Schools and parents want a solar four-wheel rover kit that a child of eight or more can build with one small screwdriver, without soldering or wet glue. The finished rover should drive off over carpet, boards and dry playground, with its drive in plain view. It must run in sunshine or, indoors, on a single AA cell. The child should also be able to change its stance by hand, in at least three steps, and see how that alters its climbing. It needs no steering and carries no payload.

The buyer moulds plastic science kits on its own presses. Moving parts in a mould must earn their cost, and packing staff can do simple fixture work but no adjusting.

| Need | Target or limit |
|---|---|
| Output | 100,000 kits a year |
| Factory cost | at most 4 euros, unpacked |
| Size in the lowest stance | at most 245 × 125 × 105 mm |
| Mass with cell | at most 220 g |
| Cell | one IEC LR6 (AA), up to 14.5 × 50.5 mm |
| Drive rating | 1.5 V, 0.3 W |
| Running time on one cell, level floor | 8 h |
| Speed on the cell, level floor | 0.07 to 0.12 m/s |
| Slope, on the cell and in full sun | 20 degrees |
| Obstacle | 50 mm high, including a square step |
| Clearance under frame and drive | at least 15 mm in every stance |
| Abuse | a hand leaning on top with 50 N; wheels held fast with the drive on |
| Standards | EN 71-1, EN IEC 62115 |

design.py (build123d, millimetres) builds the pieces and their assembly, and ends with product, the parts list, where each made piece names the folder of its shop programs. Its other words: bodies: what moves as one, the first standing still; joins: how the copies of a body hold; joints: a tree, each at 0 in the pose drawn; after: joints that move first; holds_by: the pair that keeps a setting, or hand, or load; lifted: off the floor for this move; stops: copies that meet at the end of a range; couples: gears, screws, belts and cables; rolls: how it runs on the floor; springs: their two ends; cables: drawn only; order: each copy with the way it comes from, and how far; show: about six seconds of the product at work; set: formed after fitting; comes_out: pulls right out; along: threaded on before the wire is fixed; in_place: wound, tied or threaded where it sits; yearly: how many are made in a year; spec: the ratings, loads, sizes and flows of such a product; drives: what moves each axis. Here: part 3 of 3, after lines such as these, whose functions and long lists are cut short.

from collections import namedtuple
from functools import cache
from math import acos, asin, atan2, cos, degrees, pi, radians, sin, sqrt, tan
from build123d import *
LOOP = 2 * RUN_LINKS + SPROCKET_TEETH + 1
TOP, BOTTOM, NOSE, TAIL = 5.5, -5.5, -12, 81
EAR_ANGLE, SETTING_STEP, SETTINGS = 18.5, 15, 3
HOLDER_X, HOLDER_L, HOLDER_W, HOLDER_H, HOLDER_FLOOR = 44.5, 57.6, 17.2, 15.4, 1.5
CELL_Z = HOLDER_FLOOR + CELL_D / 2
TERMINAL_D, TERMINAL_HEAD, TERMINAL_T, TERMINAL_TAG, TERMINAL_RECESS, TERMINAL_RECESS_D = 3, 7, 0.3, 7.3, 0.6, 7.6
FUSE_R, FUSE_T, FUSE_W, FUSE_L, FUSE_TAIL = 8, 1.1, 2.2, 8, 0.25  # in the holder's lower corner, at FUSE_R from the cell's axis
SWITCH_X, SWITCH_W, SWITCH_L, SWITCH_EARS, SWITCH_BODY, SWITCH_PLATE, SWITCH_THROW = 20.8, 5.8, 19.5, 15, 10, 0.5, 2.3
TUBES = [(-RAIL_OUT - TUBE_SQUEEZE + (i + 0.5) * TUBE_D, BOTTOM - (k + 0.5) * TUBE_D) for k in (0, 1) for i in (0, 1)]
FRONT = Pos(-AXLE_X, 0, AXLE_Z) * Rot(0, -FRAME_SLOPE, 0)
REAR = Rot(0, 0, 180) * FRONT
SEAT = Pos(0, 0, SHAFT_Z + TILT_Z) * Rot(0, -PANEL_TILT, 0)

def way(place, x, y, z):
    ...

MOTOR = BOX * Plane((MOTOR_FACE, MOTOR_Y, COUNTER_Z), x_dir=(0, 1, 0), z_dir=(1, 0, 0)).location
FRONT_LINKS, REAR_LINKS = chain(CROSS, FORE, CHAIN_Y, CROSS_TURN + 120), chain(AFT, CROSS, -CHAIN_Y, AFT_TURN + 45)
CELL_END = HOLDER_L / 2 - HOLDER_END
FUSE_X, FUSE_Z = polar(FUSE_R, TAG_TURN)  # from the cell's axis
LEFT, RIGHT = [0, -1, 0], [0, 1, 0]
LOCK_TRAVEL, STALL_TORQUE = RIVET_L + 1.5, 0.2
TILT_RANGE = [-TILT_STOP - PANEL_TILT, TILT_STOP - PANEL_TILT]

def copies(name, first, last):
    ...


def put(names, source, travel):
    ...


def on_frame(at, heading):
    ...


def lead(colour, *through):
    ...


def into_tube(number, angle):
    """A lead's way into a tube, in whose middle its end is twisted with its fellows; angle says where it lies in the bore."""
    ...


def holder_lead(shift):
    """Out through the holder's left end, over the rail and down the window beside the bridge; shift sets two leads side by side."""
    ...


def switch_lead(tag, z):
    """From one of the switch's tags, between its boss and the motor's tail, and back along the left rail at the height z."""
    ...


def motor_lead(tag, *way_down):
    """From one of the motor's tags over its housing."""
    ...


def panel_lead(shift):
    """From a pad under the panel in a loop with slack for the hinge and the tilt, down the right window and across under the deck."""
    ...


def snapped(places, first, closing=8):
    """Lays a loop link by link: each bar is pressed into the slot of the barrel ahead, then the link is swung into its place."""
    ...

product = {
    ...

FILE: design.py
    # Supplies: the AA cell, 1.5 V and up to 0.83 A at stall, or the panel, whose four strips in two pairs give 1 V and 0.3 A. The slide switch is the only
    # driver: its ends pick the cell or the panel, and its middle stops the motor. There is no board, brake or sensor. A fuse guards the cell, a
    # single alkaline one, and the switch never joins it to the panel. Holder, switch, motor and panel come with their leads, 28 AWG, good for 1.4 A.
    # The builder twists the ends together and pushes a tube over each joint
    "cables": [
        # Tube 1: cell plus, through the fuse, to the switch's left tag. Both of the holder's leads leave its left end, away from the chain
        lead("red", on_frame((HOLDER_X + FUSE_X, CELL_END - TERMINAL_T - FUSE_L, TOP + CELL_Z + FUSE_Z), (0, -1, 0)), *holder_lead(0.4), *into_tube(1, 60)),
        lead("red", *switch_lead(-1, -7), *into_tube(1, 240)),
        # Tube 2: panel plus to the switch's right tag
        lead("yellow", *panel_lead(-0.6), on_frame((48.4, -20.2, -2.5), (0.2, -0.5, -1)), *into_tube(2, 90)),
        lead("yellow", *switch_lead(1, -6.5), *into_tube(2, 270)),
        # Tube 3: the minus of cell and panel to the motor's minus
        lead("black", on_frame((HOLDER_X - 5, -CELL_END, TOP + 3.6), (0, -1, 0)), *holder_lead(-0.4), on_frame((42, -21.3, -7), (1, -0.1, -0.7)), *into_tube(3, 200)),
        lead("blue", *panel_lead(0.6), on_frame((47, -22.3, -5.5), (0.1, -0.4, -1)), *into_tube(3, 80)),
        lead("black", *motor_lead(-1, on_frame((41, -19, -7.5), (0.6, -0.4, -0.8))), *into_tube(3, 320)),
        # Tube 4: the switch's middle tag to the motor's plus
        lead("green", *switch_lead(0, -10), *into_tube(4, 270)),
        lead("green", *motor_lead(1, on_frame((43, -17.8, -5.5), (0.6, -0.2, -0.8))), *into_tube(4, 90)),
    ],
    "show": [
        {"move": {"switch": -SWITCH_THROW}, "seconds": 0.3},
        {"move": {"cross shaft": 540}, "seconds": 2.7, "steady": True},
        {"move": {"switch": 0}, "seconds": 0.3},
        {"move": {"front lock": LOCK_TRAVEL, "rear lock": LOCK_TRAVEL}, "seconds": 0.4},
        {"move": {"front angle": SETTING_STEP, "rear angle": SETTING_STEP}, "seconds": 0.8},
        {"move": {"front angle": 0, "rear angle": 0}, "seconds": 0.8},
        {"move": {"front lock": 0, "rear lock": 0}, "seconds": 0.4},
        {"move": {"panel tilt": TILT_RANGE[1], "switch": SWITCH_THROW}, "seconds": 0.5},
        {"move": {"cross shaft": 600}, "seconds": 0.8, "steady": True},
    ],
    "spec": {
        "size": [220, 110, 88], "grams": 188, "volts": 1.5, "watts": 0.3, "run_hours": 8,  # the mass is an estimate, with the cell
        "loads": [{"on": "Arc-1", "newtons": 50, "way": [0, 0, -1]}, {"joint": "cross shaft", "newton_metres": STALL_TORQUE}],  # a hand leaning on it, and the wheels held fast
    },
    "order": [
        {"group": "motor", "steps": [{"put": ["Motor-1", "Motor rotor-1"]}, put("Motor pinion-1", way(MOTOR, 0, 0, 1), 12)]},
        {"group": "right shell", "steps": [{"put": ["Right shell-1"]}, put("Eyelet-6", LEFT, 20)]},
        {"group": "cross shaft", "steps": [{"put": ["Hex shaft-3"]}, put("Sleeve-1", RIGHT, 55), put("Bush-1", LEFT, 60)]},
        {"put": ["Left shell-1"]},
        put("Eyelet-5", RIGHT, 20), put("Countershaft-1", RIGHT, 25), put("Gear spacer-1", RIGHT, 30), put("@cross shaft", RIGHT, 70), put("@motor", RIGHT, 25),
        put("Crown gear-1", RIGHT, 25), put("Idler gear-1", RIGHT, 55), put("Second gear-1", RIGHT, 20), put("Final gear-1", RIGHT, 50),
        put("@right shell", RIGHT, 60), put(copies("Case screw", 1, 3), RIGHT, 25),
        {"group": "minus contact", "steps": [{"put": ["Terminal-1"]}, put("Cell spring-1", RIGHT, 10)]},  # spring, fuse and leads are soldered on away from the plastic
        {"group": "plus contact", "steps": [{"put": ["Terminal-2"]}, put("Fuse-1", LEFT, 10)]},
        {"group": "holder", "steps": [{"put": ["Cell holder-1"]}, put("@minus contact", RIGHT, 10), put("@plus contact", LEFT, 10)]},
        {"group": "front frame", "steps": [
            {"put": ["Front frame-1"]}, put("Eyelet-1", LEFT, 8), put("Eyelet-2", RIGHT, 8),
            put(["Switch-1", "Switch knob-1"], way(FRONT, 0, 0, 1), 15), put(copies("Switch screw", 1, 2), way(FRONT, 0, 0, 1), 12)]},
        put("@front frame", way(FRONT, 0, 0, 1), 25), put(copies("Mount screw", 1, 2), way(FRONT, 0, 0, -1), 40),
        {"group": "left cheek", "steps": [{"put": ["Left cheek-1"]}, put("Eyelet-7", LEFT, 8)]},
        {"group": "right cheek", "steps": [{"put": ["Right cheek-1"]}, put("Eyelet-8", RIGHT, 8)]},
        put("@left cheek", LEFT, 40), put("@right cheek", RIGHT, 40),
        {"group": "rear frame", "steps": [{"put": ["Rear frame-1"]}, put("Eyelet-3", LEFT, 8), put("Eyelet-4", RIGHT, 8)]},
        put("@rear frame", way(REAR, 0, 0, 1), 25), put(copies("Mount screw", 3, 4), way(REAR, 0, 0, -1), 40),
        put("Arc-1", [0, 0, 1], 30), put(copies("Rivet", 1, 2), RIGHT, 25),
        put("Panel seat-1", [0, 0, 1], 15), put("Left portal half-1", LEFT, 55), put("Right portal half-1", RIGHT, 55), put(copies("Portal screw", 1, 2), RIGHT, 20),
        put("Hex shaft-1", RIGHT, 85), put("Hex shaft-2", RIGHT, 85),
        put(["Sprocket-1", "Sprocket-2", "Axle spacer-2"], RIGHT, 30), put(["Sprocket-3", "Sprocket-4", "Axle spacer-1"], LEFT, 30),
        *snapped(FRONT_LINKS, 1), *snapped(REAR_LINKS, LOOP + 1),
        *[{"group": f"wheel {k}", "steps": [{"put": [f"Wheel-{k}"]}, put(f"Tyre-{k}", LEFT if k % 2 else RIGHT, 10)]} for k in (1, 2, 3, 4)],
        *[{"group": f"middle wheel {k}", "steps": [{"put": [f"Middle wheel-{k}"]}, put(f"Middle tyre-{k}", LEFT if k % 2 else RIGHT, 10)]} for k in (1, 2)],
        *[put(name, LEFT if k % 2 else RIGHT, 15) for k in (1, 2, 3, 4) for name in (f"@wheel {k}", f"Hub key-{k}")],
        put("@middle wheel 1", LEFT, 15), put("@middle wheel 2", RIGHT, 15),
        put("@holder", way(FRONT, 0, 0, 1), 15), put("Holder screw-1", way(FRONT, 0, 0, 1), 25),
        put("Adhesive pad-1", way(SEAT, 0, 0, 1), 10), put(["Solar panel-1", "Bus ribbon-1"], way(SEAT, 0, 0, 1), 10),
        *[put(name, way(FRONT, 0, 0, -1), 30) for name in copies("Lead tube", 1, len(TUBES))], {"put": ["Cable tie-1"], "in_place": "tied"},
        put("Cell-1", way(FRONT, 0, 0, 1), 25),
    ],
}
